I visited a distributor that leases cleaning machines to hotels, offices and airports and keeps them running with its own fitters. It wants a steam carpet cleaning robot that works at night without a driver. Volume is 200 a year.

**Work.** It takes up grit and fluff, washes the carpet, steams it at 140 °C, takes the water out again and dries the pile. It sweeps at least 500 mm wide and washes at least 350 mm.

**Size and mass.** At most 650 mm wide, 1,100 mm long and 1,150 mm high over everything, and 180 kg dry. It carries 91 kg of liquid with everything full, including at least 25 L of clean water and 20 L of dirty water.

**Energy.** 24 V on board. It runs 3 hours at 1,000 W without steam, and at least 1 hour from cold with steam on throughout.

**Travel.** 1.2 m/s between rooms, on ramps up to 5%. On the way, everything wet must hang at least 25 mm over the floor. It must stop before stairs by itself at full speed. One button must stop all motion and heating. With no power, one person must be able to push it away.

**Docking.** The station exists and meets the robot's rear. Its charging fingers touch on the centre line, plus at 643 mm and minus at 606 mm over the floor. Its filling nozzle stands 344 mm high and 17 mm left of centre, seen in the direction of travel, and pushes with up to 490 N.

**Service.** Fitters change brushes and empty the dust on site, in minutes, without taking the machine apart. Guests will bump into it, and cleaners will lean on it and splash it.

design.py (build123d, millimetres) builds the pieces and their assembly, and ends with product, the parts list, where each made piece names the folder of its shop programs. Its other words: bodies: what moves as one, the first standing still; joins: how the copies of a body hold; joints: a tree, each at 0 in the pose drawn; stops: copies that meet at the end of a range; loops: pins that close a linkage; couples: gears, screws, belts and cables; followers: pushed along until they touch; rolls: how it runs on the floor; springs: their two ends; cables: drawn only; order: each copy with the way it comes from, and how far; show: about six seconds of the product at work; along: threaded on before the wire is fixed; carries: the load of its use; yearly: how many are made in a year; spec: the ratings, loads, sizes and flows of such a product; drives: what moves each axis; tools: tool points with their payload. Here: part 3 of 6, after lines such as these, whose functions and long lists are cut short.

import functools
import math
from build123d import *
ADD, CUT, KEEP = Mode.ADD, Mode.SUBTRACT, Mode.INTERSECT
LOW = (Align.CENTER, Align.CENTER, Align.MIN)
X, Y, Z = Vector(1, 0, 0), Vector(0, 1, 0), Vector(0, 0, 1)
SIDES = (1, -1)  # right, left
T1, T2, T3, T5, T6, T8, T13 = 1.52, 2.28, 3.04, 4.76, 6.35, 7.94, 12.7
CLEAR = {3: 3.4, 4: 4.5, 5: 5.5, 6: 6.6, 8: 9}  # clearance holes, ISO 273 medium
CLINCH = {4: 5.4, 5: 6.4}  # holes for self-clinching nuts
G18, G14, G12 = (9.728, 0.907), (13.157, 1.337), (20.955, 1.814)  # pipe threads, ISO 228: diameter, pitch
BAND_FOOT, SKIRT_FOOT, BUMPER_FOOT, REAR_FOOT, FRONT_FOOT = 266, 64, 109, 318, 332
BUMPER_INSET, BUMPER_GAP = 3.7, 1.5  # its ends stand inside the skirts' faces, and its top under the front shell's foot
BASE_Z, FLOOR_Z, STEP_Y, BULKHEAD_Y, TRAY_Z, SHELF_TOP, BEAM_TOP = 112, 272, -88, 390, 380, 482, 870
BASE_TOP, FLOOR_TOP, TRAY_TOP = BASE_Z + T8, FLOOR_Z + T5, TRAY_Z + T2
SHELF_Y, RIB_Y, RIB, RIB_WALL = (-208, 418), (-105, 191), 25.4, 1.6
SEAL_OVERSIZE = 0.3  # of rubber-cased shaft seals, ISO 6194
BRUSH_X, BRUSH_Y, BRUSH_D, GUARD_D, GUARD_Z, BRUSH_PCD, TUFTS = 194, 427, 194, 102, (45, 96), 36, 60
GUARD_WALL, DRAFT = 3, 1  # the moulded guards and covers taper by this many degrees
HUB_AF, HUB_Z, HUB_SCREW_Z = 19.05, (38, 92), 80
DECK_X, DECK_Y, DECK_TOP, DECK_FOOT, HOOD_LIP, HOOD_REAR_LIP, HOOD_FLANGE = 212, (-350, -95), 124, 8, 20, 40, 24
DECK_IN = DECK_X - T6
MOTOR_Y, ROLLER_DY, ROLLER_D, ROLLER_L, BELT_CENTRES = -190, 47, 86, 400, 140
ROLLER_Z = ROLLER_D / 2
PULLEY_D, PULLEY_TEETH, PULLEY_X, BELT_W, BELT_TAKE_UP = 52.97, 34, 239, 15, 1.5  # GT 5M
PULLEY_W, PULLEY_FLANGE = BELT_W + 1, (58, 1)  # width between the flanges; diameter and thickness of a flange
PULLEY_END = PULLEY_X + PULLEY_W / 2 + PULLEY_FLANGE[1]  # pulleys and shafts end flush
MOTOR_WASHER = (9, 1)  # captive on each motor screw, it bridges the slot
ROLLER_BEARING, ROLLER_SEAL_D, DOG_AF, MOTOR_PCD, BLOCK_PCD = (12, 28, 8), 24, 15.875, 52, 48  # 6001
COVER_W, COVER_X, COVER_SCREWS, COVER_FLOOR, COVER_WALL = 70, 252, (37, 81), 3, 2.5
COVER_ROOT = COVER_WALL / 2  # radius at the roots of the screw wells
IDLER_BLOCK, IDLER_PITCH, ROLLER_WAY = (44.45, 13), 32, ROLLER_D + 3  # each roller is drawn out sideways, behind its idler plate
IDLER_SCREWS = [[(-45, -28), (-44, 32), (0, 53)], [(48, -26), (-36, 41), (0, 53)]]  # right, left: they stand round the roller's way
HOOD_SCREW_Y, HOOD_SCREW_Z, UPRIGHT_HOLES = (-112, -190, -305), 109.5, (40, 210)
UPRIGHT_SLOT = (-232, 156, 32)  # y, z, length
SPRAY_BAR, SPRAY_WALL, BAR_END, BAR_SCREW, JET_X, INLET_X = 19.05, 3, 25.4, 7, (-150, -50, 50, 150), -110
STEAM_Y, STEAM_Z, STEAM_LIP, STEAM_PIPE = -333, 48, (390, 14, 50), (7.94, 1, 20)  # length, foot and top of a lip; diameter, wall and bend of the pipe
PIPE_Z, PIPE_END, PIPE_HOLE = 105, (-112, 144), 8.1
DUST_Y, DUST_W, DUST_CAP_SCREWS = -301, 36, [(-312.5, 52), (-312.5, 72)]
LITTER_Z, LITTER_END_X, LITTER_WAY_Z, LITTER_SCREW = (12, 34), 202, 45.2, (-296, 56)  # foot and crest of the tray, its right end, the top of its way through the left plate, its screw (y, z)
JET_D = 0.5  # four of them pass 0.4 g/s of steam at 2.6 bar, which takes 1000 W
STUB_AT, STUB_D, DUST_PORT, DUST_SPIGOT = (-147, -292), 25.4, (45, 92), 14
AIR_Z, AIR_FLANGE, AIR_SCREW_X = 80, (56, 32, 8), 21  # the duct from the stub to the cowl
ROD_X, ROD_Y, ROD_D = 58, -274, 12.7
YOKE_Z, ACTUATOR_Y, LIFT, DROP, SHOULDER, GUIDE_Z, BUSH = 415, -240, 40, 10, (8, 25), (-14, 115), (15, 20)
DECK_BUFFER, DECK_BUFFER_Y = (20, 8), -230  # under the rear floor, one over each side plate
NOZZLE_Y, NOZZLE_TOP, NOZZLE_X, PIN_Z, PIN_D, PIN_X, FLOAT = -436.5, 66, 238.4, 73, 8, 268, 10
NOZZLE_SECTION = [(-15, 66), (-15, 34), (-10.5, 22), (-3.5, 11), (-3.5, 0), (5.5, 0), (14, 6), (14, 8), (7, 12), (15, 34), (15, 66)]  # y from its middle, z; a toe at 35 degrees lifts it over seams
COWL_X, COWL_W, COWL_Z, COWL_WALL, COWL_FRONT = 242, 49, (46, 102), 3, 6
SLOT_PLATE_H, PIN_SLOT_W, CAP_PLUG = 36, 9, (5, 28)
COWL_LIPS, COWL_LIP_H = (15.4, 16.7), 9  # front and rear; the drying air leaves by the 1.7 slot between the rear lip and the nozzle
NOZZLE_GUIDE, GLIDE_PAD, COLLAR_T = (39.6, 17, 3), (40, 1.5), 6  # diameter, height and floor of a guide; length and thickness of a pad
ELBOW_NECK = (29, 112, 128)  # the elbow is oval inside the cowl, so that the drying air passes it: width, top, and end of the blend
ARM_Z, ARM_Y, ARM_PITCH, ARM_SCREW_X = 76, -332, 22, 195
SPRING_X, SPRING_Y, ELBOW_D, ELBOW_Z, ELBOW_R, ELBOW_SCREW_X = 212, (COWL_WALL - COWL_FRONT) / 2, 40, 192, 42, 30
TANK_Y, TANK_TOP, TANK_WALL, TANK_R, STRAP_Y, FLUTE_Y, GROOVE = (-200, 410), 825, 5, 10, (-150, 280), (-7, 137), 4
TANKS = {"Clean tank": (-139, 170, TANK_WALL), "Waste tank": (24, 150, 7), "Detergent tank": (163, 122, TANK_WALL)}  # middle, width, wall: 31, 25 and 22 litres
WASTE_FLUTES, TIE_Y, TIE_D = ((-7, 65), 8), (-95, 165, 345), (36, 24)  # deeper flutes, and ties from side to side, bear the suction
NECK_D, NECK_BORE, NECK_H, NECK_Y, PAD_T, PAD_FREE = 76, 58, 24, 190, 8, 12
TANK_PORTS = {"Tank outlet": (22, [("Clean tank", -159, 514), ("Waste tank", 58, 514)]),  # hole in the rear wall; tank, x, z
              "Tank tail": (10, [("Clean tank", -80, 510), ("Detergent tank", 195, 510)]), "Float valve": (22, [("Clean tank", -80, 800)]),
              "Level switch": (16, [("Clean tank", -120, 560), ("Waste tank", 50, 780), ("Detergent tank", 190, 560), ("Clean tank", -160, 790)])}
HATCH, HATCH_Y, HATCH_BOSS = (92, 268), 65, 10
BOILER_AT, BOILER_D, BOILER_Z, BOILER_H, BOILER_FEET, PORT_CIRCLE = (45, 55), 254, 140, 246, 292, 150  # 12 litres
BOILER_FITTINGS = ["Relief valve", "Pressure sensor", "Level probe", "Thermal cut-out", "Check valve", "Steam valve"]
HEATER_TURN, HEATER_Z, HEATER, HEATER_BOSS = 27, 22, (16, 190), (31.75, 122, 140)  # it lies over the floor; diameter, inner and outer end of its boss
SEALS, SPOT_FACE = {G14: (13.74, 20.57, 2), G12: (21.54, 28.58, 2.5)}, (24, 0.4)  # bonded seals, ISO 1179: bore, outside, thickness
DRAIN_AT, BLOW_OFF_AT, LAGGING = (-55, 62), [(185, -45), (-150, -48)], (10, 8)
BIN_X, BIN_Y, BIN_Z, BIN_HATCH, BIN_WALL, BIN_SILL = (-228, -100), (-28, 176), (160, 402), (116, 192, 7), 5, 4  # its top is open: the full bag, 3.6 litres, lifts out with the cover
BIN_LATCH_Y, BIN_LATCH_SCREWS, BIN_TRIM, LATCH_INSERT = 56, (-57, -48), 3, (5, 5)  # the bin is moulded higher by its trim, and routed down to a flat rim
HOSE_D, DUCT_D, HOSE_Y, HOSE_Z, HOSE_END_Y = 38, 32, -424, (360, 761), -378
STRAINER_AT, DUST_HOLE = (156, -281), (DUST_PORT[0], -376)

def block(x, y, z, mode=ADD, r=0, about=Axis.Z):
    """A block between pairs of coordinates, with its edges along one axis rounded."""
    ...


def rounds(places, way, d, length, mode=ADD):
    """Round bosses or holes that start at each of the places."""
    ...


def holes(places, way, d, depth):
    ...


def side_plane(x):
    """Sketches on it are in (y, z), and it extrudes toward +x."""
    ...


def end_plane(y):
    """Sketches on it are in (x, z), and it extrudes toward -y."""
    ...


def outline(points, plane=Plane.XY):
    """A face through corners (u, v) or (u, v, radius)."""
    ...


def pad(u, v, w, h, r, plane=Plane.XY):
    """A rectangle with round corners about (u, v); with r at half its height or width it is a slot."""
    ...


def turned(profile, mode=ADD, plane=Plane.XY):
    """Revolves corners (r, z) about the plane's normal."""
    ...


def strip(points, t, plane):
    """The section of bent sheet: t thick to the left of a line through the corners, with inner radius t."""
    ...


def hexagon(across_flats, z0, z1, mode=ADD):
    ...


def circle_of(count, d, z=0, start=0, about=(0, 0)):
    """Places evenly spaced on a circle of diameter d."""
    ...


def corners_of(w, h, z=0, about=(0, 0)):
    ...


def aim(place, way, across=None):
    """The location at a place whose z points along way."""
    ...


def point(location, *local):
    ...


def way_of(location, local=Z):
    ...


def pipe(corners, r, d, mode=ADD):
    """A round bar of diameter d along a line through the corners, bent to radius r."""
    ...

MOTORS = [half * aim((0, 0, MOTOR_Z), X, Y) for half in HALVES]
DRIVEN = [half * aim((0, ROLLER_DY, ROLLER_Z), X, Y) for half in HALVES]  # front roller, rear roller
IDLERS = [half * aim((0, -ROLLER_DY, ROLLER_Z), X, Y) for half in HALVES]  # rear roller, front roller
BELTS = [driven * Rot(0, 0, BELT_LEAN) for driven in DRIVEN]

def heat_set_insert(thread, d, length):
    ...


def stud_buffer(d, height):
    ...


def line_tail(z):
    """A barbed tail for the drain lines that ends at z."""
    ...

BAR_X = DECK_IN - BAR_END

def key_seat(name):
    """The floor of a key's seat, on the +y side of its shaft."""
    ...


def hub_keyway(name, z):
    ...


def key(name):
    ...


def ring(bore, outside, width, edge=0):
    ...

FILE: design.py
def brush_guard():
    r, (z0, z1), w, lean = GUARD_D / 2, GUARD_Z, GUARD_WALL, math.tan(math.radians(DRAFT))
    high, neck, rim = (z1 - z0) * lean, (BASE_Z - z1) * lean, BUMPER_FOOT - BUMPER_GAP
    with BuildPart() as p:
        turned([(r - w, z0), (r, z0), (r - high, z1, w + 1), (27, z1), (27 - neck, rim), (24.6 + neck, rim), (24.6, z1), (12, z1), (11.8, z1 + 5), (5.6, z1 + 5), (5.6, z1 + 2),
                (9.45, z1 + 2), (9.5, z1 - w), (r - w - high, z1 - w, 1)])
        for at in circle_of(3, BRUSH_PCD, z1):
            add(Solid.make_cone(4.6, 4.6 - neck, BASE_Z - z1, Plane(at)))
            add(Solid.make_cone(CLEAR[4] / 2, CLEAR[4] / 2 + neck, BASE_Z - z1 + w, Plane(at).offset(-w)), mode=CUT)
    return p.part


def make_brush_guard():
    with BuildPart() as p:
        add(brush_guard())
        holes([(0, 0, HUB_SCREW_Z)], X, 8, GUARD_D / 2)  # way for the key to the hub's set screw
    return p.part


def make_brush_seal():
    return ring(10, 19 + SEAL_OVERSIZE, 5)


def make_brush_hub():
    z0, z1 = HUB_Z
    with BuildPart() as p:
        hexagon(HUB_AF, z0, z1)
        turned([(0, z0), (9, z0), (12, z0 + 3), (12, z1 - 3), (9, z1), (0, z1)], KEEP)
        holes([(0, 0, z1)], -Z, 10.02, 24)
        holes([(0, 0, z0)], Z, 6, 14)
        holes([(0, 0, HUB_SCREW_Z)], Vector(1, 0, 0).rotate(Axis.Z, 30), 4, 12)
    return p.part


def make_side_brush():
    root, tip = Vector(42, 0, 41), Vector(BRUSH_D / 2 - 1, 0, 1.9)
    with BuildPart() as p:
        turned([(3.3, 32), (44, 32), (50, 34), (50, 38), (46, 44), (3.3, 44)])
        hexagon(HUB_AF + 0.2, HUB_Z[0], 44, CUT)
        tuft = Solid.extrude(outline([p[:2] for p in circle_of(6, 4.4)], Plane(root, x_dir=Y, z_dir=tip - root)), tip - root)
        add([tuft.rotate(Axis.Z, 360 * k / TUFTS) for k in range(TUFTS)])
    return p.part


# ---------------------------------------------------------------- Deck
HOOD_SCREWS = {s: [(s * DECK_X, y, HOOD_SCREW_Z) for y in HOOD_SCREW_Y] for s in SIDES}
SHOE_SCREWS = {s: [(s * DECK_X, *at) for at in (*DUST_CAP_SCREWS, (STEAM_Y, STEAM_Z))] for s in SIDES}
ARM_SCREWS = {s: [(s * (DECK_X + T3), ARM_Y, ARM_Z + k * ARM_PITCH / 2) for k in SIDES] for s in SIDES}
DUST_SCREWS = [(DUST_PORT[0] + s * 25, DECK_Y[0] - 4, DUST_PORT[1]) for s in SIDES]
AIR_SCREWS = [(STUB_AT[0] + s * AIR_SCREW_X, STUB_AT[1], DECK_TOP) for s in SIDES]
MOTOR_SCREWS = [[point(motor, *p) for p in circle_of(4, MOTOR_PCD, DECK_X, 45)] for motor in MOTORS]
BLOCK_SCREWS = [[point(driven, *p) for p in circle_of(4, BLOCK_PCD, DECK_X + 6, 0)] for driven in DRIVEN]
COVER_FIXINGS = [[point(belt, 0, y, DECK_X + COVER_FLOOR) for y in COVER_SCREWS] for belt in BELTS]
PLATE_SCREWS = [[point(idler, *p, DECK_X + T3) for p in places] for idler, places in zip(IDLERS, IDLER_SCREWS)]


def make_hood():
    (rear, front), top = DECK_Y, DECK_TOP
    with BuildPart() as p:
        extrude(strip([(front, HOOD_LIP), (front, top), (rear, top), (rear, HOOD_REAR_LIP)], T2, side_plane(2 * T2 - DECK_IN)), 2 * DECK_IN - 4 * T2, dir=X)
        extrude(strip([(DECK_IN, top - HOOD_FLANGE), (DECK_IN, top), (-DECK_IN, top), (-DECK_IN, top - HOOD_FLANGE)], T2, end_plane(front - 2 * T2)), front - rear - 4 * T2, dir=-Y)
        for places, d in (([(s * ROD_X, ROD_Y) for s in SIDES], CLEAR[6]), ([STUB_AT], STUB_D + 0.2), ([(INLET_X, PIPE_END[0])], PIPE_HOLE + 2)):
            holes([(*at, top) for at in places], -Z, d, T2)
        for s in SIDES:
            holes([(s * DECK_IN, y, HOOD_SCREW_Z) for y in HOOD_SCREW_Y], -s * X, CLINCH[5], T2)
        holes([(DUST_PORT[0], rear, DUST_PORT[1])], Y, DUCT_D + 0.5, T2)
        holes([(x, rear, z) for x, _, z in DUST_SCREWS], Y, CLINCH[4], T2)
        holes([(STUB_AT[0], rear, AIR_Z)], Y, STUB_D + 1, T2)
        holes(AIR_SCREWS, -Z, 3.9, T2)
    return p.part


def litter_way():
    """The notch in the left plate through which the litter tray is drawn out with its lip."""
    rear, roller, step = DUST_Y - DUST_W / 2 - 0.5, MOTOR_Y - ROLLER_DY, DECK_Y[0] + 20
    with BuildSketch() as s:
        add(outline([(step, 0), (step, 40), (rear, 40), (rear, LITTER_WAY_Z), (roller, LITTER_WAY_Z), (roller, 0)]))
        with Locations((roller, ROLLER_Z)):
            Circle(ROLLER_D / 2, mode=CUT)
    return side_plane(-DECK_X) * s.faces().sort_by(SortBy.AREA)[-1]


def side_plate(k):
    side, (rear, front), inward = SIDES[k], DECK_Y, -SIDES[k] * X
    edge = [(rear - 2, 40, 3), (rear + 25, 40, 3), (rear + 25, DECK_FOOT, 3), (front + 1, DECK_FOOT, 3), (front + 1, DECK_TOP, 3), (MOTOR_Y + 50, DECK_TOP, 4), (MOTOR_Y + 50, 222, 8),
            (MOTOR_Y - 52, 222, 8), (MOTOR_Y - 52, DECK_TOP, 4), (rear - 2, DECK_TOP, 3)]
    with BuildPart() as p:
        extrude(outline(edge, side_plane(side * DECK_X)), T6, dir=inward)
        corners = [(0, MOTOR_Y + s * UPRIGHT_HOLES[0], UPRIGHT_HOLES[1]) for s in SIDES]
        for places, d in ((HOOD_SCREWS[side] + SHOE_SCREWS[side] + corners, CLEAR[5]), (ARM_SCREWS[side] + PLATE_SCREWS[k], 5), (BLOCK_SCREWS[k] + COVER_FIXINGS[k], 4),
                          ([DRIVEN[k].position], ROLLER_SEAL_D), ([IDLERS[k].position], ROLLER_WAY)):
            holes([(side * DECK_X, *tuple(at)[1:]) for at in places], inward, d, T6)
        for at, d in [(point(MOTORS[k], 0, 0, DECK_X), 32.3), *((at, CLEAR[5]) for at in MOTOR_SCREWS[k])]:  # the motor slides to tension its belt
            extrude(pad(0, 0, d, d + 2 * BELT_TAKE_UP, d, Plane(at, x_dir=way_of(BELTS[k], X), z_dir=inward)), T6, mode=CUT)
        extrude(pad(*UPRIGHT_SLOT[:2], CLEAR[6], UPRIGHT_SLOT[2], 4, side_plane(side * DECK_X)), T6, dir=inward, mode=CUT)
        if side < 0:
            block((-DECK_X, -DECK_IN), (MOTOR_Y + ROLLER_DY, front + 2), (0, ROLLER_Z + 20), CUT)
            extrude(litter_way(), T6, dir=X, mode=CUT)
            holes([(-DECK_X, *LITTER_SCREW)], X, 5, T6)
    return p.part


def make_right_side_plate():
    return side_plate(0)


def make_left_side_plate():
    return side_plate(1)


def make_roller_motor():
    with BuildPart() as p:
        turned([(0, 22), (34, 22), (37, 25), (37, 140), (39, 140), (39, 146), (40, 147), (40, DECK_IN), (16, DECK_IN), (16, DECK_X), (6.05, DECK_X), (6.05, 180), (0, 180)])
        holes(circle_of(4, MOTOR_PCD, DECK_IN, 45), -Z, 5, 12)
    return p.part


def make_pulley_key():
    return key("Pulley key")


def make_motor_shaft():
    with BuildPart() as p:
        turned([(0, 180.1), (6, 180.1), (6, PULLEY_END - 0.5), (5.5, PULLEY_END), (0, PULLEY_END)])
        extrude(key_seat("Pulley key"), 4, dir=Y, mode=CUT)
    return p.part


def make_motor_screw():
    """It lies behind the pulley, where an open spanner tightens it from the side once the belt is taut."""
    d, t = MOTOR_WASHER
    with BuildPart() as p:
        add(Pos(0, 0, t) * make_screw("ISO4017 M5x16"))
        rounds([(0, 0, 0)], Z, d, t)
    return p.part


def pulley(flanged):
    r, (flange_d, t), hub = PULLEY_D / 2, PULLEY_FLANGE, DECK_X + 2 * ROLLER_BEARING[2]
    x0, x1 = PULLEY_X - PULLEY_W / 2, PULLEY_END - t if flanged else PULLEY_END
    with BuildPart() as p:
        turned([(6.01, hub), (8.5, hub), (8.5, x0), (r, x0), (r, x1), (6.01, x1)])
        holes(circle_of(PULLEY_TEETH, PULLEY_D - 1.2, x0, 90 + 180 / PULLEY_TEETH), Z, 3, x1 - x0)
        if flanged:
            for x in (x0 - t, x1):
                turned([(6.01, x), (flange_d / 2, x), (flange_d / 2, x + t), (6.01, x + t)])
        hub_keyway("Pulley key", (hub, PULLEY_END))
        holes([(0, 7, PULLEY_X)], Y, 4, r)
    return p.part


def make_pulley():
    return pulley(flanged=True)


def make_roller_pulley():
    """It has no flanges, so that the belt slips onto it from the side."""
    return pulley(flanged=False)


def make_belt():
    at = Plane.XY.offset(PULLEY_X - BELT_W / 2)
    with BuildPart() as p:
        for d, mode in ((PULLEY_D + 3.4, ADD), (PULLEY_D, CUT)):
            extrude(pad(0, BELT_CENTRES / 2, d, BELT_CENTRES + d, d, at), BELT_W, mode=mode)
    return p.part


def cover_body(inset):
    with BuildPart() as p:
        extrude(pad(0, BELT_CENTRES / 2, COVER_W - 2 * inset, BELT_CENTRES + COVER_W - 2 * inset, COVER_W, Plane.XY.offset(DECK_X)), COVER_X - DECK_X - inset, taper=DRAFT)
        fillet(p.edges().group_by(Axis.Z)[-1], 3.5 - inset)
    return p.part


def make_belt_cover():
    depth = COVER_X - DECK_X
    with BuildPart() as p:
        add(cover_body(0))
        add(cover_body(COVER_WALL), mode=CUT)
        for y in COVER_SCREWS:
            turned([(0, 0), (5.7, 0), (6.4, depth - 1), (0, depth - 1)], plane=Plane((0, y, DECK_X)))
            turned([(0, 0), (CLEAR[4] / 2, 0), (CLEAR[4] / 2, COVER_FLOOR), (3.8, COVER_FLOOR), (4.3, depth), (0, depth)], CUT, Plane((0, y, DECK_X)))
        roof = p.faces().filter_by(Plane.XY).sort_by(Axis.Z)[-2]
        fillet([e for root in roof.inner_wires() for e in root.edges()], COVER_ROOT)
    return p.part


def make_drive_block():
    r, x, seat = ROLLER_BEARING[1] / 2, DECK_X, DECK_X + 2 * ROLLER_BEARING[2]
    with BuildPart() as p:
        turned([(r + 0.5, x), (30, x), (30, x + 6), (18, x + 6), (18, seat + 1.5), (17.5, seat + 2), (12, seat + 2), (12, seat), (r, seat), (r, x + 0.5)])
        holes(circle_of(4, BLOCK_PCD, x), Z, CLEAR[4], 6)
    return p.part


def dog(collar_to, end):
    """A shaft from hexagon bar whose end enters a roller's socket."""
    x, r = ROLLER_L / 2 - 18, ROLLER_BEARING[0] / 2
    hexagon(DOG_AF, x, end)
    turned([(0, x), (7, x), (10, x + 3), (10, ROLLER_L / 2 + 2), (7.9, ROLLER_L / 2 + 2), (7.9, collar_to), (r, collar_to), (r, end - 0.5), (r - 0.5, end), (0, end)], KEEP)


def make_dog_shaft():
    with BuildPart() as p:
        dog(DECK_X, PULLEY_END)
        extrude(key_seat("Pulley key"), 4, dir=Y, mode=CUT)
    return p.part


def make_idler_shaft():
    end = DECK_X + T3 + ROLLER_BEARING[2] - 0.2
    with BuildPart() as p:
        dog(DECK_X + T3, end)
        holes([(0, 0, end)], -Z, 5, 12)
    return p.part


def make_idler_washer():
    return ring(5.3, 15, 1.2)


def make_roller_bearing_inner():
    return ring(ROLLER_BEARING[0], 17.1, ROLLER_BEARING[2], 0.3)


def make_roller_bearing_outer():
    return ring(17.3, *ROLLER_BEARING[1:], 0.3)


def make_roller_seal():
    return ring(15.8, ROLLER_SEAL_D + SEAL_OVERSIZE, 4)


def idler_plate(k, reach):
    z = DECK_FOOT - ROLLER_Z
    with BuildPart() as p:
        extrude(outline([(-reach, z, 3), (54, z, 3), (54, -2, 10), (32, 60, 12), (-reach, 60, reach - 18)], Plane.XY.offset(DECK_X)), T3)
        holes([(0, 0, DECK_X)], Z, ROLLER_SEAL_D, T3)
        holes([(*at, DECK_X) for at in IDLER_SCREWS[k]], Z, CLEAR[5], T3)
        holes(corners_of(IDLER_PITCH, IDLER_PITCH, DECK_X), Z, CLINCH[4], T3)
    return p.part


def make_rear_idler_plate():
    return idler_plate(0, 70)


def make_front_idler_plate():
    return idler_plate(1, 49)


def make_idler_block():
    size, depth = IDLER_BLOCK
    with BuildPart() as p:
        Box(size, size, depth, align=LOW)
        holes([(0, 0, 0)], Z, *ROLLER_BEARING[1:])
        holes([(0, 0, 0)], Z, 20, ROLLER_BEARING[2] + 1.5)
        holes([(0, 0, 0)], Z, 12, depth)
        holes(corners_of(IDLER_PITCH, IDLER_PITCH), Z, CLEAR[4], depth)
    return p.part


def make_idler_cap():
    with BuildPart() as p:
        turned([(0, 0), (5.1, 0), (5.1, -2.5), (6.15, -2.5), (6.15, 0), (8, 0), (8, 1.5, 1), (0, 1.5)])
    return p.part


def make_roller():
    """A core with twelve rows of tufts and a hexagon socket at each end. It floats 3 each way on its shafts, so heat and wet put no thrust on them."""
    half = ROLLER_L / 2
    with BuildPart() as p:
        with BuildSketch(Plane.XY.offset(-half)):
            with PolarLocations(0, 6, angular_range=180):
                Rectangle(ROLLER_D + 2, 7)
            Circle(ROLLER_D / 2, mode=KEEP)
            Circle(25)
        extrude(amount=ROLLER_L)
        for s in SIDES:
            hexagon(DOG_AF + 0.2, *sorted((s * half, s * (half - 21))), CUT)
    return p.part


def jet_bar(inlet):
    half = SPRAY_BAR / 2
    with BuildPart() as p:
        block((-BAR_X, BAR_X), (-half, half), (-half, half), r=SPRAY_WALL, about=Axis.X)
        block((-BAR_X, BAR_X), (SPRAY_WALL - half, half - SPRAY_WALL), (SPRAY_WALL - half, half - SPRAY_WALL), CUT)
        holes([(x, 0, 0) for x in JET_X], -Z, G18[0], half)
        holes([(INLET_X, 0, 0)], Z, inlet, half)
    return p.part


def make_spray_bar():
    return jet_bar(G18[0])


def make_steam_bar():
    return jet_bar(PIPE_HOLE)


def make_bar_end():
    """The steam bar is held by the thread in its end, the spray bar by the hole across it."""
    with BuildPart() as p:
        Box(SPRAY_BAR, SPRAY_BAR, BAR_END, align=LOW)
        holes([(0, 0, BAR_END)], -Z, 5, 10)
        holes([(0, -SPRAY_BAR / 2, BAR_SCREW)], Y, CLEAR[5], SPRAY_BAR)
    return p.part


PIPE_CORNERS = [(INLET_X, STEAM_Y, STEAM_Z + SPRAY_BAR / 2 - SPRAY_WALL), (INLET_X, STEAM_Y, PIPE_Z), (INLET_X, PIPE_END[0], PIPE_Z), (INLET_X, *PIPE_END)]


def make_steam_pipe():
    d, t, r = STEAM_PIPE
    with BuildPart() as p:
        pipe(PIPE_CORNERS, r, d)
        pipe(PIPE_CORNERS, r, d - 2 * t, CUT)
    return p.part


def make_steam_lip():
    """Two of them, with their skirts, make a shoe that shuts the steam in against the pile."""
    (length, foot, top), y = STEAM_LIP, SPRAY_BAR / 2
    with BuildPart() as p:
        block((-length / 2, length / 2), (y, y + T1), (foot, top))
    return p.part


def make_steam_skirt():
    """It grips the lip's edge, and its blade bends aside on the pile as the rollers wear."""
    (length, foot, _), y = STEAM_LIP, SPRAY_BAR / 2 + T1 / 2
    half = [(0.5, 1), (0.8, foot - 1.5), (2, foot - 1.5), (2, foot + 8), (T1 / 2 - 0.3, foot + 8), (T1 / 2 - 0.3, foot)]
    with BuildPart() as p:
        extrude(outline([(y + s * u, z) for s in SIDES for u, z in half[::s]], side_plane(-length / 2)), length)
    return p.part


def fitting(thread, length, across_flats, body):
    """A bought part that screws into z = 0 from above: thread, hexagon, and the corners (r, z) of what stands on it."""
    hexagon(across_flats, 0, 7)
    turned([(0, -length), (thread[0] / 2, -length), (thread[0] / 2, 1), (body[0][0], 1), *body, (0, body[-1][1])])


def make_jet():
    with BuildPart() as p:
        fitting(G18, 5, 12, [(5, 7), (5, 11), (3, 13)])
        holes([(0, 0, -5)], Z, 5, 15)
        holes([(0, 0, 0)], Z, JET_D, 13)
    return p.part


def make_bar_inlet():
    """The detergent joins the water here, past the boiler's branch, through a check valve in the side tail."""
    with BuildPart() as p:
        fitting(G18, 5, 13, [(6, 7), (6, 22), (4, 23), (4, 34)])
        rounds([(0, 0, 16)], X, 6, 11)
        holes([(0, 0, -5)], Z, 5, 39)
    return p.part


def make_blow_off():
    with BuildPart() as p:
        fitting(G18, 5, 13, [(6, 7), (6, 16), (4, 17), (4, 26)])
        holes([(0, 0, -5)], Z, 5, 31)
    return p.part


def make_air_stub():
    return ring(STUB_D - 2 * RIB_WALL, STUB_D, 30)


def make_air_duct():
    """It takes the drying air from under the stub, through the hood's rear wall, into the cowl."""
    (x, y), (w, d, t), z = STUB_AT, AIR_FLANGE, DECK_TOP - T2
    corners = [(x, y, z), (x, y, AIR_Z), (x, NOZZLE_Y + COWL_W / 2 - COWL_FRONT, AIR_Z)]
    with BuildPart() as p:
        extrude(pad(x, y, w, d, 8, Plane.XY.offset(z)), -t)
        pipe(corners, 18, STUB_D)
        pipe(corners, 18, STUB_D - 2 * RIB_WALL, CUT)
        holes(AIR_SCREWS, -Z, 2.8, t + T2)
    return p.part


def make_dust_elbow():
    (x, z), y = DUST_PORT, DECK_Y[0]
    corners = [(x, y + DUST_SPIGOT, z), (x, DUST_HOLE[1], z), (x, DUST_HOLE[1], z + 58)]
    with BuildPart() as p:
        extrude(pad(x, z, 64, 38, 8, end_plane(y)), 4)
        pipe(corners, 20, DUCT_D)
        pipe(corners, 20, DUCT_D - 5, CUT)
        holes(DUST_SCREWS, Y, CLEAR[4], 4)
    return p.part


# ---------------------------------------------------------------- Deck lift
def make_rod_plate():
    """It spreads the rods' load under the hood."""
    with BuildPart() as p:
        extrude(pad(0, 0, 2 * ROD_X + 90, 110, 10), T5)
        holes([(s * ROD_X, 0, 0) for s in SIDES], Z, CLEAR[6], T5)
    return p.part


def make_rod_foot():
    with BuildPart() as p:
        turned([(3.3, 0), (14, 0), (14, 3), (9, 3), (9, 26), (8.5, 27), (ROD_D / 2 + 0.5, 27), (ROD_D / 2 + 0.05, 26.5), (ROD_D / 2 + 0.05, 5), (3.3, 5)])
    return p.part


def make_lift_rod():
    length = YOKE_Z - DECK_TOP - 5
    with BuildPart() as p:
        Cylinder(ROD_D / 2, length, align=LOW)
        holes([(0, 0, 0)], Z, 6, 17)
        holes([(0, 0, length)], -Z, 6, 17)
    return p.part


def make_rod_guide():
    (z0, z1), r, length = GUIDE_Z, BUSH[0] / 2, BUSH[1]
    with BuildPart() as p:
        turned([(r + 0.5, z0), (11.5, z0), (12, z0 + 0.5), (12, 0), (22, 0), (22, 6), (12, 6), (12, z1 - 1), (11, z1), (r + 0.5, z1), (r, z1 - 0.5),
                (r, z1 - length), (7, z1 - length), (7, z0 + length), (r, z0 + length), (r, z0 + 0.5)])
        holes(circle_of(3, 35, 0, 90), Z, CLEAR[4], 6)
    return p.part


def make_guide_bush():
    """A plastic bush with 0.3 of play, so that the two rods need not be quite parallel."""
    return ring(ROD_D + 0.3, BUSH[0] + 0.05, BUSH[1], 0.3)


def shoulder_screw(d, length):
    with BuildPart() as p:
        turned([(0, -11), (2.4, -11), (3, -10.4), (3, 0), (d / 2, 0), (d / 2, length), (6.5, length), (6.5, length + 5), (6, length + 5.5), (0, length + 5.5)])
        hexagon(4, length + 2, length + 5.5, CUT)
    return p.part


def make_shoulder_screw():
    """The yoke rises along it when the floor lifts the deck off the actuator."""
    return shoulder_screw(*SHOULDER)


def make_deck_buffer():
    """It stops a raised deck that the floor pushes further up."""
    return stud_buffer(*DECK_BUFFER)


def make_yoke():
    with BuildPart() as p:
        extrude(outline([(-ROD_X - 12, ROD_Y - 12, 8), (ROD_X + 12, ROD_Y - 12, 8), (ROD_X + 12, ROD_Y + 12, 8), (16, ACTUATOR_Y + 14, 10), (-16, ACTUATOR_Y + 14, 10), (-ROD_X - 12, ROD_Y + 12, 8)]), T6)
        holes([(s * ROD_X, ROD_Y, 0) for s in SIDES], Z, CLEAR[6], T6)
        holes([(0, ACTUATOR_Y, 0)], Z, CLEAR[8], T6)
    return p.part


def make_actuator():
    with BuildPart() as p:
        block((-33, 33), (-20, 76), (0, 5), r=5)
        block((-20, 20), (-20, 74), (0, 42), r=12)
        rounds([(0, 0, 0)], Z, 32, 126)
        rounds([(0, 52, 0)], Z, 38, 108)
        holes([(0, 0, 50 - DROP)], Z, 20.1, 90)
        holes(corners_of(54, 50, 0, (0, 30)), Z, CLEAR[5], 5)
    return p.part


def make_actuator_rod():
    top = YOKE_Z - FLOOR_TOP
    with BuildPart() as p:
        rounds([(0, 0, 50.1)], Z, 20, top - 50.1)
        holes([(0, 0, top)], -Z, 6, 14)
    return p.part


# ---------------------------------------------------------------- Suction nozzle: y from its middle
COWL_PORTS = [(s * y, z) for s in SIDES for y, z in ((COWL_W / 2 - 4.5, COWL_Z[0] + 4.5), (COWL_W / 2 - 4.5, COWL_Z[1] - 4.5))]
NOZZLE_ROOM = [(-12.5, 61), (-12.5, 34.5), (-8.3, 23), (-1, 11.7), (-1, 3), (3, 3), (3, 8.4), (12.5, 34.4), (12.5, 61)]
COWL_SECTION = [(s * y, z) for s, t, lip in zip(SIDES, (COWL_FRONT, COWL_WALL), COWL_LIPS)
                for y, z in [(COWL_W / 2, COWL_Z[1]), (COWL_W / 2, COWL_Z[0]), (lip, COWL_Z[0]), (lip, COWL_Z[0] + COWL_LIP_H), (COWL_W / 2 - t, COWL_Z[0] + 12),
                             (COWL_W / 2 - t, COWL_Z[1] - 8.5), (17, COWL_Z[1] - 7.5), (17, COWL_Z[1] - COWL_WALL)][::s]]
NOZZLE_TAPS = [(s * x, y, NOZZLE_TOP) for s in SIDES for x, y in ((ELBOW_SCREW_X, 0), (SPRING_X, SPRING_Y))]
SLOT_L, NOZZLE_PORT, COWL_WINDOW, COWL_WINDOW_DEPTH = 466, (34, 24), (82, 42), 43


def make_nozzle():
    with BuildPart() as p:
        extrude(outline(NOZZLE_SECTION, side_plane(-NOZZLE_X)), 2 * NOZZLE_X)
        extrude(outline(NOZZLE_ROOM, side_plane(-NOZZLE_X)), 2 * NOZZLE_X, mode=CUT)
        extrude(pad(0, 1, SLOT_L, 4, 2), 3, mode=CUT)
        extrude(pad(0, 0, *NOZZLE_PORT, 12, Plane.XY.offset(NOZZLE_TOP)), -5, mode=CUT)
        holes(NOZZLE_TAPS, -Z, 4, 5)
    return p.part


def make_nozzle_cap():
    with BuildPart() as p:
        extrude(outline([*NOZZLE_SECTION, (8, NOZZLE_TOP + 2), (8, PIN_Z + 8, 6), (-8, PIN_Z + 8, 6), (-8, NOZZLE_TOP + 2)], side_plane(-T3 / 2)), T3)
        holes([(-T3, 0, PIN_Z)], X, CLEAR[4], 2 * T3)
        holes([(-T3, *CAP_PLUG)], X, 4, 2 * T3)
    return p.part

def make_nozzle_pin():
    length = PIN_X - NOZZLE_X - T3
    with BuildPart() as p:
        turned([(2, 0), (PIN_D / 2, 0), (PIN_D / 2, length - 0.5), (PIN_D / 2 - 0.5, length), (1.65, length), (1.65, 12), (2, 12)])
    return p.part


def port_flange():
    """The foot of a duct, screwed over a nozzle's port."""
    extrude(pad(0, 0, 2 * ELBOW_SCREW_X + 16, 29, 6, Plane.XY.offset(NOZZLE_TOP)), 4)
    holes([(s * ELBOW_SCREW_X, 0, NOZZLE_TOP) for s in SIDES], Z, CLEAR[4], 4)


def oval(grow, width, z):
    """A section of the suction elbow's neck."""
    return Wire.make_ellipse(ELBOW_D / 2 + grow, width / 2 + grow, Plane.XY.offset(z))


def make_suction_elbow():
    width, neck, blend = ELBOW_NECK
    corners = [(0, 0, blend), (0, 0, ELBOW_Z), (0, ELBOW_R + 14, ELBOW_Z)]
    with BuildPart() as p:
        port_flange()
        for grow, mode in ((0, ADD), (-2.5, CUT)):
            extrude(Face(oval(grow, width, NOZZLE_TOP + 2)), neck - NOZZLE_TOP - 2, dir=Z, mode=mode)
            add(Solid.make_loft([oval(grow, width, neck), oval(grow, ELBOW_D, blend)]), mode=mode)
            pipe(corners, ELBOW_R, ELBOW_D + 2 * grow, mode)
        extrude(pad(0, 0, *NOZZLE_PORT, 12, Plane.XY.offset(NOZZLE_TOP)), 2, mode=CUT)
    return p.part


def make_elbow_collar():
    """It shuts the cowl's window round the elbow, so that the drying air leaves by the slot."""
    with BuildPart() as p:
        extrude(pad(0, 0, COWL_WINDOW[0] + 0.6, COWL_WINDOW[1] + 0.6, 8.3), -COLLAR_T)
        extrude(Face(oval(0.1, ELBOW_NECK[0], 0)), COLLAR_T, dir=-Z, mode=CUT)
    return p.part


def make_nozzle_guide():
    """It seats a spring, and runs between the cowl's walls well above its lips, so that the carpet's drag does not jam the nozzle."""
    (d, height, floor), seat = NOZZLE_GUIDE, SPRING["outer"] / 2 + 0.25
    with BuildPart() as p:
        turned([(CLEAR[4] / 2, 0), (14, 0), (14, 4), (d / 2 - 0.5, 4), (d / 2, 4.5), (d / 2, height - 0.5), (d / 2 - 0.5, height), (seat, height), (seat, floor), (CLEAR[4] / 2, floor)])
    return p.part


def make_glide_pad():
    with BuildPart() as p:
        Box(*GLIDE_PAD, COWL_LIP_H, align=(Align.CENTER, Align.MIN, Align.MIN))
    return p.part


# Dust nozzle and litter tray: y from their middle, z
DUST_X, DUST_MOUTH, DUST_LIP_Z, RAIL_Y, RAIL_Z = DECK_IN - T6, (28, 24), 46, -12, 41.5
DUST_SECTION = [(-18, NOZZLE_TOP), (18, NOZZLE_TOP), (18, DUST_LIP_Z), (15.5, DUST_LIP_Z), (15.5, NOZZLE_TOP - 5), (-15.5, NOZZLE_TOP - 5), (-15.5, RAIL_Z + 5.8), (-6, RAIL_Z + 5.8), (-6, RAIL_Z - 2),
                *((RAIL_Y + s * y, RAIL_Z + z) for s in SIDES for y, z in [(1.6, -2), (1.6, 0), (3.5, 0), (3.5, 3.3)][::s]), (-18, RAIL_Z - 2)]
LITTER_SECTION = [(18, LITTER_Z[0]), (-18, LITTER_Z[0]), (-18, RAIL_Z - 3), (RAIL_Y - 1.2, RAIL_Z - 3), *((RAIL_Y - s * y, RAIL_Z + z) for s in SIDES for y, z in [(1.2, 0), (3.1, 0), (3.1, 2.7)][::s]),
                  (RAIL_Y + 1.2, RAIL_Z - 5), (-16, RAIL_Z - 5), (-16, LITTER_Z[0] + 2), (16, LITTER_Z[0] + 2), (16, LITTER_Z[1]), (18, LITTER_Z[1])]
RAMP_SECTION = [(18, LITTER_Z[1]), (21, LITTER_Z[1]), (25.7, 11.4, 42), (46.8, 2.5), (45.8, 0.4), (30.5, 7.8, 25), (22.8, 20), (18, 20)]


def make_dust_nozzle():
    """The litter tray's roof and rail. 25 l/s enter between it and the tray's crest at 5 m/s, and carry dust and fluff on to the bag."""
    with BuildPart() as p:
        extrude(outline(DUST_SECTION, side_plane(-DUST_X)), 2 * DUST_X)
        extrude(pad(DUST_PORT[0], 0, *DUST_MOUTH, 12, Plane.XY.offset(NOZZLE_TOP)), -5, mode=CUT)
        holes([(DUST_PORT[0] + s * ELBOW_SCREW_X, 0, NOZZLE_TOP) for s in SIDES], -Z, 4, 5)
    return p.part


def make_dust_cap():
    half, top = DUST_W / 2, DUST_CAP_SCREWS[1][1] + 7
    with BuildPart() as p:
        extrude(outline([(half, LITTER_WAY_Z), (half, NOZZLE_TOP), (-5, top), (-half - 1, top), (-half - 1, LITTER_WAY_Z)], side_plane(-T6 / 2)), T6)
        holes([(-T6, y - DUST_Y, z) for y, z in DUST_CAP_SCREWS], X, 5, 2 * T6)
        holes([(-T6, LITTER_SCREW[0] - DUST_Y, LITTER_SCREW[1])], X, CLEAR[6], 2 * T6)
    return p.part


def make_litter_tray():
    """It keeps the grit and crumbs that the air does not lift, 0.27 litres, wet or dry, and draws out to the left along its rail."""
    with BuildPart() as p:
        extrude(outline(LITTER_SECTION, side_plane(-DECK_X)), DECK_X + LITTER_END_X)
    return p.part


def make_litter_ramp():
    """A rubber blade 1 off the rear roller, whose tufts carry the litter up it and over the crest."""
    with BuildPart() as p:
        extrude(outline(RAMP_SECTION, side_plane(-ROLLER_L / 2)), ROLLER_L)
    return p.part


def make_litter_end():
    half, (foot, crest) = DUST_W / 2, LITTER_Z
    with BuildPart() as p:
        extrude(outline([(-half, foot), (half, foot), (half, crest), (-6, RAIL_Z - 3), (-half, RAIL_Z - 3)], side_plane(LITTER_END_X)), T2)
    return p.part


def make_litter_grip():
    """It shuts the notch in the left plate, and its tail stands free behind the plate for a finger."""
    half, foot, top, y, z = DUST_W / 2, LITTER_Z[0], LITTER_WAY_Z + 1, LITTER_SCREW[0] - DUST_Y, LITTER_SCREW[1]
    with BuildPart() as p:
        extrude(outline([(-half - 26, foot, 8), (half + 3, foot, 2), (half + 3, top, 2), (y + 10, top), (y + 10, z + 10, 9), (y - 10, z + 10, 9), (y - 10, top), (-half - 2, top, 2),
                         (-half - 2, 36, 2), (-half - 26, 36, 8)], side_plane(-DECK_X)), -T3)
        holes([(-DECK_X, y, z)], -X, CLEAR[5], T3)
    return p.part


def make_dust_duct():
    """From the dust nozzle's port to a socket for the dust elbow."""
    y, z = DECK_Y[0] + DUST_SPIGOT - DUST_Y, DUST_PORT[1]
    corners = [(0, 0, NOZZLE_TOP + 4), (0, 0, z), (0, y, z)]
    with BuildPart() as p:
        port_flange()
        pipe(corners, 20, DUCT_D)
        rounds([(0, y + 3, z)], -Y, DUCT_D + 5, 12)
        pipe(corners, 20, DUCT_D - 5, CUT)
        holes([(0, y + 0.2, z)], -Y, DUCT_D + 0.3, 10)
        extrude(pad(0, 0, *DUST_MOUTH, 12, Plane.XY.offset(NOZZLE_TOP)), 4, mode=CUT)
    return p.part


def make_cowl():
    with BuildPart() as p:
        extrude(outline(COWL_SECTION, side_plane(-COWL_X)), 2 * COWL_X)
        extrude(pad(0, 0, *COWL_WINDOW, 8, Plane.XY.offset(COWL_Z[1])), -COWL_WINDOW_DEPTH, mode=CUT)
        for s in SIDES:
            holes([(s * COWL_X, *at) for at in COWL_PORTS], -s * X, 3, 8)
            holes([(s * SPRING_X, SPRING_Y, COWL_Z[1])], -Z, 4, COWL_WALL)
            holes([(s * ARM_SCREW_X, COWL_W / 2, ARM_Z + k * 9) for k in SIDES], -Y, 4, COWL_FRONT)
        holes([(STUB_AT[0], COWL_W / 2, AIR_Z)], -Y, STUB_D + 0.3, COWL_FRONT)
    return p.part


def end_plate(height):
    """A plate across the cowl's end with the slot that ends the travel of the nozzle's pin."""
    extrude(pad(0, sum(height) / 2, COWL_W, height[1] - height[0], 1, side_plane(-T3 / 2)), T3)
    extrude(pad(0, PIN_Z, PIN_SLOT_W, PIN_D + 2 * FLOAT, 5, side_plane(-T3)), 2 * T3, mode=CUT)


def make_cowl_end():
    with BuildPart() as p:
        end_plate(COWL_Z)
        holes([(-T3, *at) for at in COWL_PORTS], X, CLEAR[3], 2 * T3)
    return p.part


def make_slot_plate():
    with BuildPart() as p:
        end_plate([PIN_Z - s * SLOT_PLATE_H / 2 for s in SIDES])
    return p.part


def make_nozzle_arm():
    y = NOZZLE_Y + COWL_W / 2
    with BuildPart() as p:
        extrude(strip([(ARM_SCREW_X - 12, y), (DECK_X + T3, y), (DECK_X + T3, ARM_Y + 14)], T3, Plane.XY.offset(-19)), 38)
        holes([(ARM_SCREW_X, y, k * 9) for k in SIDES], Y, CLEAR[4], T3)
        for k in SIDES:
            extrude(pad(ARM_Y, k * ARM_PITCH / 2, CLEAR[5], 9, 3, side_plane(DECK_X)), T3, mode=CUT)
    return p.part


SPRING = dict(wire=1.2, outer=14, active_coils=7, free_length=47, fitted_length=COWL_Z[1] - COWL_WALL - NOZZLE_TOP - NOZZLE_GUIDE[2])


def coil(spring):
    return ring(spring["outer"] - 2 * spring["wire"], spring["outer"], spring["fitted_length"])


def make_nozzle_spring():
    return coil(SPRING)


# ---------------------------------------------------------------- Tanks, boiler and bin
def tank_body(name, inset):
    """A long box with a groove all round for each strap and stiffening flutes in its sides. The waste tank has ties, the others a filler neck."""
    (y0, y1), width, height = TANK_Y, TANKS[name][1], TANK_TOP - SHELF_TOP
    flutes, depth = WASTE_FLUTES if name == "Waste tank" else (FLUTE_Y, GROOVE)
    rows = [(y0 + inset, 0, 0)]
    for y in sorted(STRAP_Y + flutes):
        side, top = (GROOVE, GROOVE) if y in STRAP_Y else (depth, 0)
        wider = inset * math.tan(math.atan(side / 14) / 2)
        rows += [(y - 30 - wider, 0, 0), (y - 16 - wider, side, top), (y + 16 + wider, side, top), (y + 30 + wider, 0, 0)]
    with BuildPart() as p:
        loft([pad(0, height / 2, width - 2 * (inset + side), height - 2 * (inset + top), TANK_R - inset, end_plane(y)) for y, side, top in (*rows, (y1 - inset, 0, 0))], ruled=True)
        ends = p.edges().group_by(Axis.Y)
        fillet(ends[0] + ends[-1], TANK_R - 1 - inset)
        if name == "Waste tank":
            (mouth, waist), x = (d / 2 + inset for d in TIE_D), width / 2 - inset + 0.3
            half = [(mouth, x, TANK_R - 1 - inset), (mouth + 12, x), (mouth + 12, x + 1), (0, x + 1)]
            for y in TIE_Y:
                turned([(waist, 0), *half, *((r, -z, *round_) for r, z, *round_ in reversed(half))], CUT, Plane((0, y, height / 2), z_dir=X))
        else:
            r, top = NECK_D / 2 - inset, height + NECK_H - inset
            turned([(0, height - 9), (r + 15, height - 9), (r + 15, height - inset), (r, height - inset, 3 + inset), (r, top, 7 - inset), (0, top)], plane=Plane((0, NECK_Y, 0)))
    return p.part


HATCH_SCREWS = [(s * 25, -s * (HATCH[1] / 2 + 23)) for s in SIDES]


def tank(name):
    with BuildPart() as p:
        add(tank_body(name, 0))
        add(tank_body(name, TANKS[name][2]), mode=CUT)
        if name == "Waste tank":
            extrude(pad(0, HATCH_Y, *HATCH, 14, Plane.XY.offset(TANK_TOP - SHELF_TOP)), -8, mode=CUT)
            holes([(x, HATCH_Y + y, TANK_TOP - SHELF_TOP) for x, y in HATCH_SCREWS], -Z, HATCH_BOSS, 8)
        else:
            holes([(0, NECK_Y, TANK_TOP - SHELF_TOP + NECK_H)], -Z, NECK_BORE, 8)
        for d, ports in TANK_PORTS.values():
            for x, z in [(x, z) for owner, x, z in ports if owner == name]:
                holes([(x - TANKS[name][0], TANK_Y[0], z - SHELF_TOP)], Y, d, 8)
    return p.part


def make_detergent_tank():
    return tank("Detergent tank")


def make_waste_tank():
    return tank("Waste tank")


def make_clean_tank():
    return tank("Clean tank")


def make_tank_cap():
    r = 0.97 * NECK_D / 2  # stretched over the neck, with a gripping bead
    with BuildPart() as p:
        turned([(r, -12), (r + 5, -12), (r + 5, 4, 2), (0, 4), (0, 0), (r, 0), (r, -8), (r - 0.5, -10)])
        block((-30, 30), (-4, 4), (3, 14), r=3)
    return p.part


def make_tank_outlet():
    with BuildPart() as p:
        turned([(7.5, -TANK_WALL), (11, -TANK_WALL), (11, 0), (16, 0), (16, 3), *line_tail(23), (7.5, 23)])
    return p.part


def make_pick_up():
    """It reaches from the waste tank's outlet down to 7 over its floor."""
    corners = [(0, -10, 0), (0, 20, 0), (0, 20, -18)]
    with BuildPart() as p:
        pipe(corners, 10, 15.05)
        pipe(corners, 10, 12, CUT)
    return p.part


def make_float_valve():
    with BuildPart() as p:
        turned([(0, -90), (10, -90), (10, -50), (4, -46), (4, -30), (10, -26), (10, -TANK_WALL), (11, -TANK_WALL), (11, 0), (16, 0), (16, 3), (4.5, 3), (4.5, 14), (4, 16), (0, 16)])
    return p.part


def make_tank_tail():
    with BuildPart() as p:
        turned([(3, -TANK_WALL), (5, -TANK_WALL), (5, 0), (10, 0), (10, 3), (4.5, 3), (4.5, 14), (4, 16), (3, 16)])
    return p.part


def make_level_switch():
    with BuildPart() as p:
        turned([(0, -60), (7, -60), (7, -TANK_WALL), (8, -TANK_WALL), (8, 0), (12, 0), (12, 6), (5, 6), (5, 12), (0, 12)])
    return p.part


GASKET_T, GASKET_GAP = 6, 4  # bosses and latches hold the covers where their foam is squeezed by a third
ELBOW_STUB, ELBOW_RISE = {HOSE_D: 6, DUCT_D: 14}, {HOSE_D: 34, DUCT_D: 28}
FLOAT_R, FLOAT_Z = 22, -85  # at the level switch the ball floats 35 under its seat, where the air pulls at it with less than a tenth of its weight
FLOAT_RISE = -ELBOW_STUB[HOSE_D] - FLOAT_Z - math.sqrt(FLOAT_R ** 2 - (HOSE_D / 2 - 2.5) ** 2)
WASTE_PORTS, BIN_PORTS = [(-21, -70), (19, 98)], [(-19, -36), (17, 34)]  # inlet, outlet
BIN_W, BIN_L, BIN_H, BIN_R = *(b - a for a, b in (BIN_X, BIN_Y, BIN_Z)), 8
# Width, length and corner of a gasket's outline and of its window
WASTE_RIMS = [(HATCH[0] + 2 * grow, HATCH[1] + 2 * grow, 12 + grow) for grow in (13, 5)]
BIN_RIMS = [(BIN_W, BIN_L, BIN_R), (BIN_HATCH[0] - 6, BIN_HATCH[1] - 6, 4)]


def gasket(rims):
    with BuildPart() as p:
        for rim, mode in zip(rims, (ADD, CUT)):
            extrude(pad(0, 0, *rim), GASKET_T, mode=mode)
    return p.part


def make_waste_gasket():
    return gasket(WASTE_RIMS)


def make_bin_gasket():
    return gasket(BIN_RIMS)


def hatch_cover(rim, ports, d):
    extrude(pad(0, 0, *rim), T6)
    holes([(x, y, 0) for x, y in ports], Z, d + 0.3, T6)


def make_hatch_boss():
    with BuildPart() as p:
        turned([(0, -7), (HATCH_BOSS / 2, -7), (HATCH_BOSS / 2, 0), (8, 0), (8, GASKET_GAP), (0, GASKET_GAP)])
        holes([(0, 0, GASKET_GAP)], -Z, 5, 9)
    return p.part


def make_knurled_screw():
    with BuildPart() as p:
        turned([(0, -12), (1.9, -12), (2.5, -11.4), (2.5, 0), (10, 0), (10, 3.5), (9.5, 4), (0, 4)])
    return p.part


def make_waste_cover():
    with BuildPart() as p:
        hatch_cover((HATCH[0] + 28, HATCH[1] + 68, 25), WASTE_PORTS, HOSE_D)
        holes([(x, y, 0) for x, y in HATCH_SCREWS], Z, CLEAR[6], T6)
    return p.part


def make_bin_cover():
    with BuildPart() as p:
        hatch_cover(BIN_RIMS[0], BIN_PORTS, DUCT_D)
    return p.part


BIN_LATCHES = [Rot(0, 0, turn) * Pos(BIN_W / 2, BIN_LATCH_Y, BIN_H + GASKET_GAP + T6) for turn in (0, 180)]  # in the bin's coordinates


def make_bin_latch():
    """Shut, past centre: x is outward from the bin's wall, and its hook bears on z = 0."""
    with BuildPart() as p:
        block((0, 1.5), (-9, 9), (-62, -22), r=3, about=Axis.X)
        block((1.5, 8), (-7, 7), (-42, -22), r=2, about=Axis.Y)
        extrude(strip([(2, -24), (2, 1.2), (-8, 1.2)], 1.2, end_plane(6)), 12)
        holes([(0, 0, z) for z in BIN_LATCH_SCREWS], X, CLEAR[4], 1.5)
    return p.part


def make_latch_insert():
    return heat_set_insert(4, *LATCH_INSERT)


def make_hose_cuff():
    """The end of a hose, stretched by 6% over the bin's elbow, and pulled off it by hand."""
    r = DUCT_D / 2
    with BuildPart() as p:
        turned([(r + 0.5, -12), (r + 3, -12), (r + 3, 14), (r - 2.5, 14), (r - 2.5, 0), (r - 0.9, 0), (r - 0.9, -9)])
    return p.part


def hose_elbow(d):
    """Its stub goes through a cover, and its tail points to the rear."""
    corners = [(0, 0, -ELBOW_STUB[d]), (0, 0, ELBOW_RISE[d]), (0, -ELBOW_RISE[d] - 14, ELBOW_RISE[d])]
    with BuildPart() as p:
        pipe(corners, d / 2 + 3, d)
        rounds([(0, 0, T6)], Z, d + 6, 2)
        pipe(corners, d / 2 + 3, d - 5, CUT)
    return p.part


def make_waste_elbow():
    return hose_elbow(HOSE_D)


def make_bin_elbow():
    return hose_elbow(DUCT_D)


def make_float_cage():
    """Four ribs: the air passes between them, over the ball, through 4,000 mm2 at the full level."""
    r, floor = FLOAT_R + 0.5, FLOAT_Z - FLOAT_R
    with BuildPart() as p:
        turned([(0, floor - 2), (r + 2.5, floor - 2), (r + 2.5, -2), (r + 4.5, -2), (r + 4.5, 0), (r, 0), (r, floor), (0, floor)])
        add([Solid.make_box(r + 3, r + 3, -floor - 8, Plane((2.5, 2.5, floor + 3))).rotate(Axis.Z, turn) for turn in range(0, 360, 90)], mode=CUT)
    return p.part


def make_float_ball():
    with BuildPart() as p:
        Sphere(FLOAT_R)
    return p.part


BASKET, BASKET_Y, BASKET_WALL = (89, 190, 250), -37, 2.2  # 3.5 litres
BASKET_VENTS = (range(-77, 78, 11), -12, -112)  # above the full level they leave the air 3,800 mm2, four times the hose


def basket_body(inset):
    w, d, h = BASKET
    with BuildPart() as p:
        extrude(pad(0, 0, w - 2 * inset, d - 2 * inset, 14 - inset), -h + inset, taper=DRAFT)
        fillet(p.edges().group_by(Axis.Z)[0], 5 - inset)
    return p.part


def basket_vents(side):
    """The upright slots in one side of the basket, drawn by a slide."""
    places, top, foot = BASKET_VENTS
    with BuildPart() as p:
        extrude(Sketch([pad(y, (top + foot) / 2, 4.4, top - foot, 2.2, side_plane(side * (BASKET[0] / 2 + 1))) for y in places]), 7, dir=-side * X, taper=2)
    return p.part


def make_basket():
    w, d, h = BASKET
    with BuildPart() as p:
        add(basket_body(0))
        extrude(pad(0, 0, w + 11, d + 2, 15), 2.5)
        fillet(p.faces().filter_by(Plane.XY).sort_by(Axis.Z)[1].inner_wires()[0].edges(), 0.8)
        add([basket_body(BASKET_WALL), *(basket_vents(s) for s in SIDES)], mode=CUT)
        extrude(pad(0, 0, w - 2 * BASKET_WALL, d - 2 * BASKET_WALL, 14 - BASKET_WALL), 2.5, mode=CUT)
        extrude(Sketch([pad(x, y, 28, 4, 2, Plane.XY.offset(-h)) for x in (-17, 17) for y in range(-77, 78, 11)]), BASKET_WALL, mode=CUT)
    return p.part


BIN = Pos(sum(BIN_X) / 2, sum(BIN_Y) / 2, BIN_Z[0])


def bin_body(inset):
    w, d, h = (size - 2 * inset for size in (BIN_W, BIN_L, BIN_H + BIN_TRIM))
    with BuildPart() as p:
        block((-w / 2, w / 2), (-d / 2, d / 2), (inset, inset + h))
        fillet(p.edges(), BIN_R - inset)
    return p.part


def make_dust_bin():
    with BuildPart() as p:
        add(bin_body(0))
        add(bin_body(BIN_WALL), mode=CUT)
        split(bisect_by=Plane.XY.offset(BIN_H), keep=Keep.BOTTOM)
        extrude(pad(0, 0, *BIN_HATCH, Plane.XY.offset(BIN_H)), -BIN_R, mode=CUT)
        for latch in BIN_LATCHES:
            holes([point(latch, 0, 0, z) for z in BIN_LATCH_SCREWS], way_of(latch, -X), LATCH_INSERT[0], BIN_WALL)
    return p.part


def make_filter():
    x, y = BIN_PORTS[1]
    with BuildPart() as p:
        block((-38, 38), (4, 60), (-72, -2), r=12)
        holes([(x, y, -2)], -Z, DUCT_D - 1, 64)
    return p.part


def make_dust_bag():
    """It fills the bin below and beside the filter."""
    x, y = BIN_PORTS[0]
    with BuildPart() as p:
        for t, mode in ((0, ADD), (1, CUT)):
            extrude(outline([(t - 92, t - 236, 10), (92 - t, t - 236, 10), (92 - t, -80 - t, 10), (-2 - t, -80 - t), (-2 - t, -14 - t, 10), (t - 92, -14 - t, 10)], side_plane(t - 54)), 108 - 2 * t, mode=mode)
        rounds([(x, y, -14)], Z, DUCT_D + 6, 12)
        holes([(x, y, -2)], -Z, DUCT_D - 1, 13)
    return p.part


BOSS = Rot(0, 0, HEATER_TURN) * aim((0, 0, HEATER_Z), X, Y)  # z runs outward along the heater, from the middle of the shell
BOSS_HOLE = HEATER_BOSS[0] + 0.15


def make_boiler_shell():
    with BuildPart() as p:
        add(ring(BOILER_D - 2 * T2, BOILER_D, BOILER_H))
        holes([BOSS.position], way_of(BOSS), BOSS_HOLE, BOILER_D)
    return p.part


def make_heater_boss():
    d, inner, outer = HEATER_BOSS
    return ring(G12[0], d, outer - inner)


def make_port_seal():
    return ring(*SEALS[G14])


def make_heater_seal():
    return ring(*SEALS[G12])


def make_boiler_floor():
    with BuildPart() as p:
        with BuildSketch():
            Circle(BOILER_D / 2 + 6)
            with PolarLocations(BOILER_FEET / 2 - 12, 4, 45):
                SlotOverall(48, 24)
        extrude(amount=T8)
        holes(circle_of(4, BOILER_FEET, 0, 45), Z, CLEAR[6], T8)
        holes([(*DRAIN_AT, 0)], Z, G14[0], T8)
        holes([(*DRAIN_AT, 0)], Z, *SPOT_FACE)
    return p.part


def make_boiler_head():
    with BuildPart() as p:
        Cylinder(BOILER_D / 2, T8, align=LOW)
        holes(circle_of(len(BOILER_FITTINGS), PORT_CIRCLE), Z, G14[0], T8)
        holes(circle_of(len(BOILER_FITTINGS), PORT_CIRCLE, T8), -Z, *SPOT_FACE)
    return p.part


def make_boiler_foot():
    return ring(CLEAR[6], 19.05, BOILER_Z - BASE_TOP)


def make_lagging():
    half = HEATER_BOSS[0] / 2 + 1
    with BuildPart() as p:
        add(ring(BOILER_D + 0.2, BOILER_D + 2 * LAGGING[0], BOILER_H + T8))
        add(Solid.make_box(BOILER_D, 2 * half, HEATER_Z + half, Plane((0, -half, 0))).rotate(Axis.Z, HEATER_TURN), mode=CUT)
    return p.part


def make_head_lagging():
    """It goes on over the tightened fittings."""
    with BuildPart() as p:
        Cylinder(BOILER_D / 2 + LAGGING[0], LAGGING[1], align=LOW)
        holes(circle_of(len(BOILER_FITTINGS), PORT_CIRCLE), Z, 50, LAGGING[1])
    return p.part


def make_floor_lagging():
    with BuildPart() as p:
        Cylinder(BOILER_D / 2 + 6, LAGGING[1], align=LOW)
        holes([(*DRAIN_AT, 0)], Z, 34, LAGGING[1])
    return p.part


FITTING_SEAT = SEALS[G14][2] - SPOT_FACE[1]


def boiler_fitting(body, thread=G14, across_flats=19):
    with BuildPart() as p:
        fitting(thread, 10, across_flats, body)
    return p.part
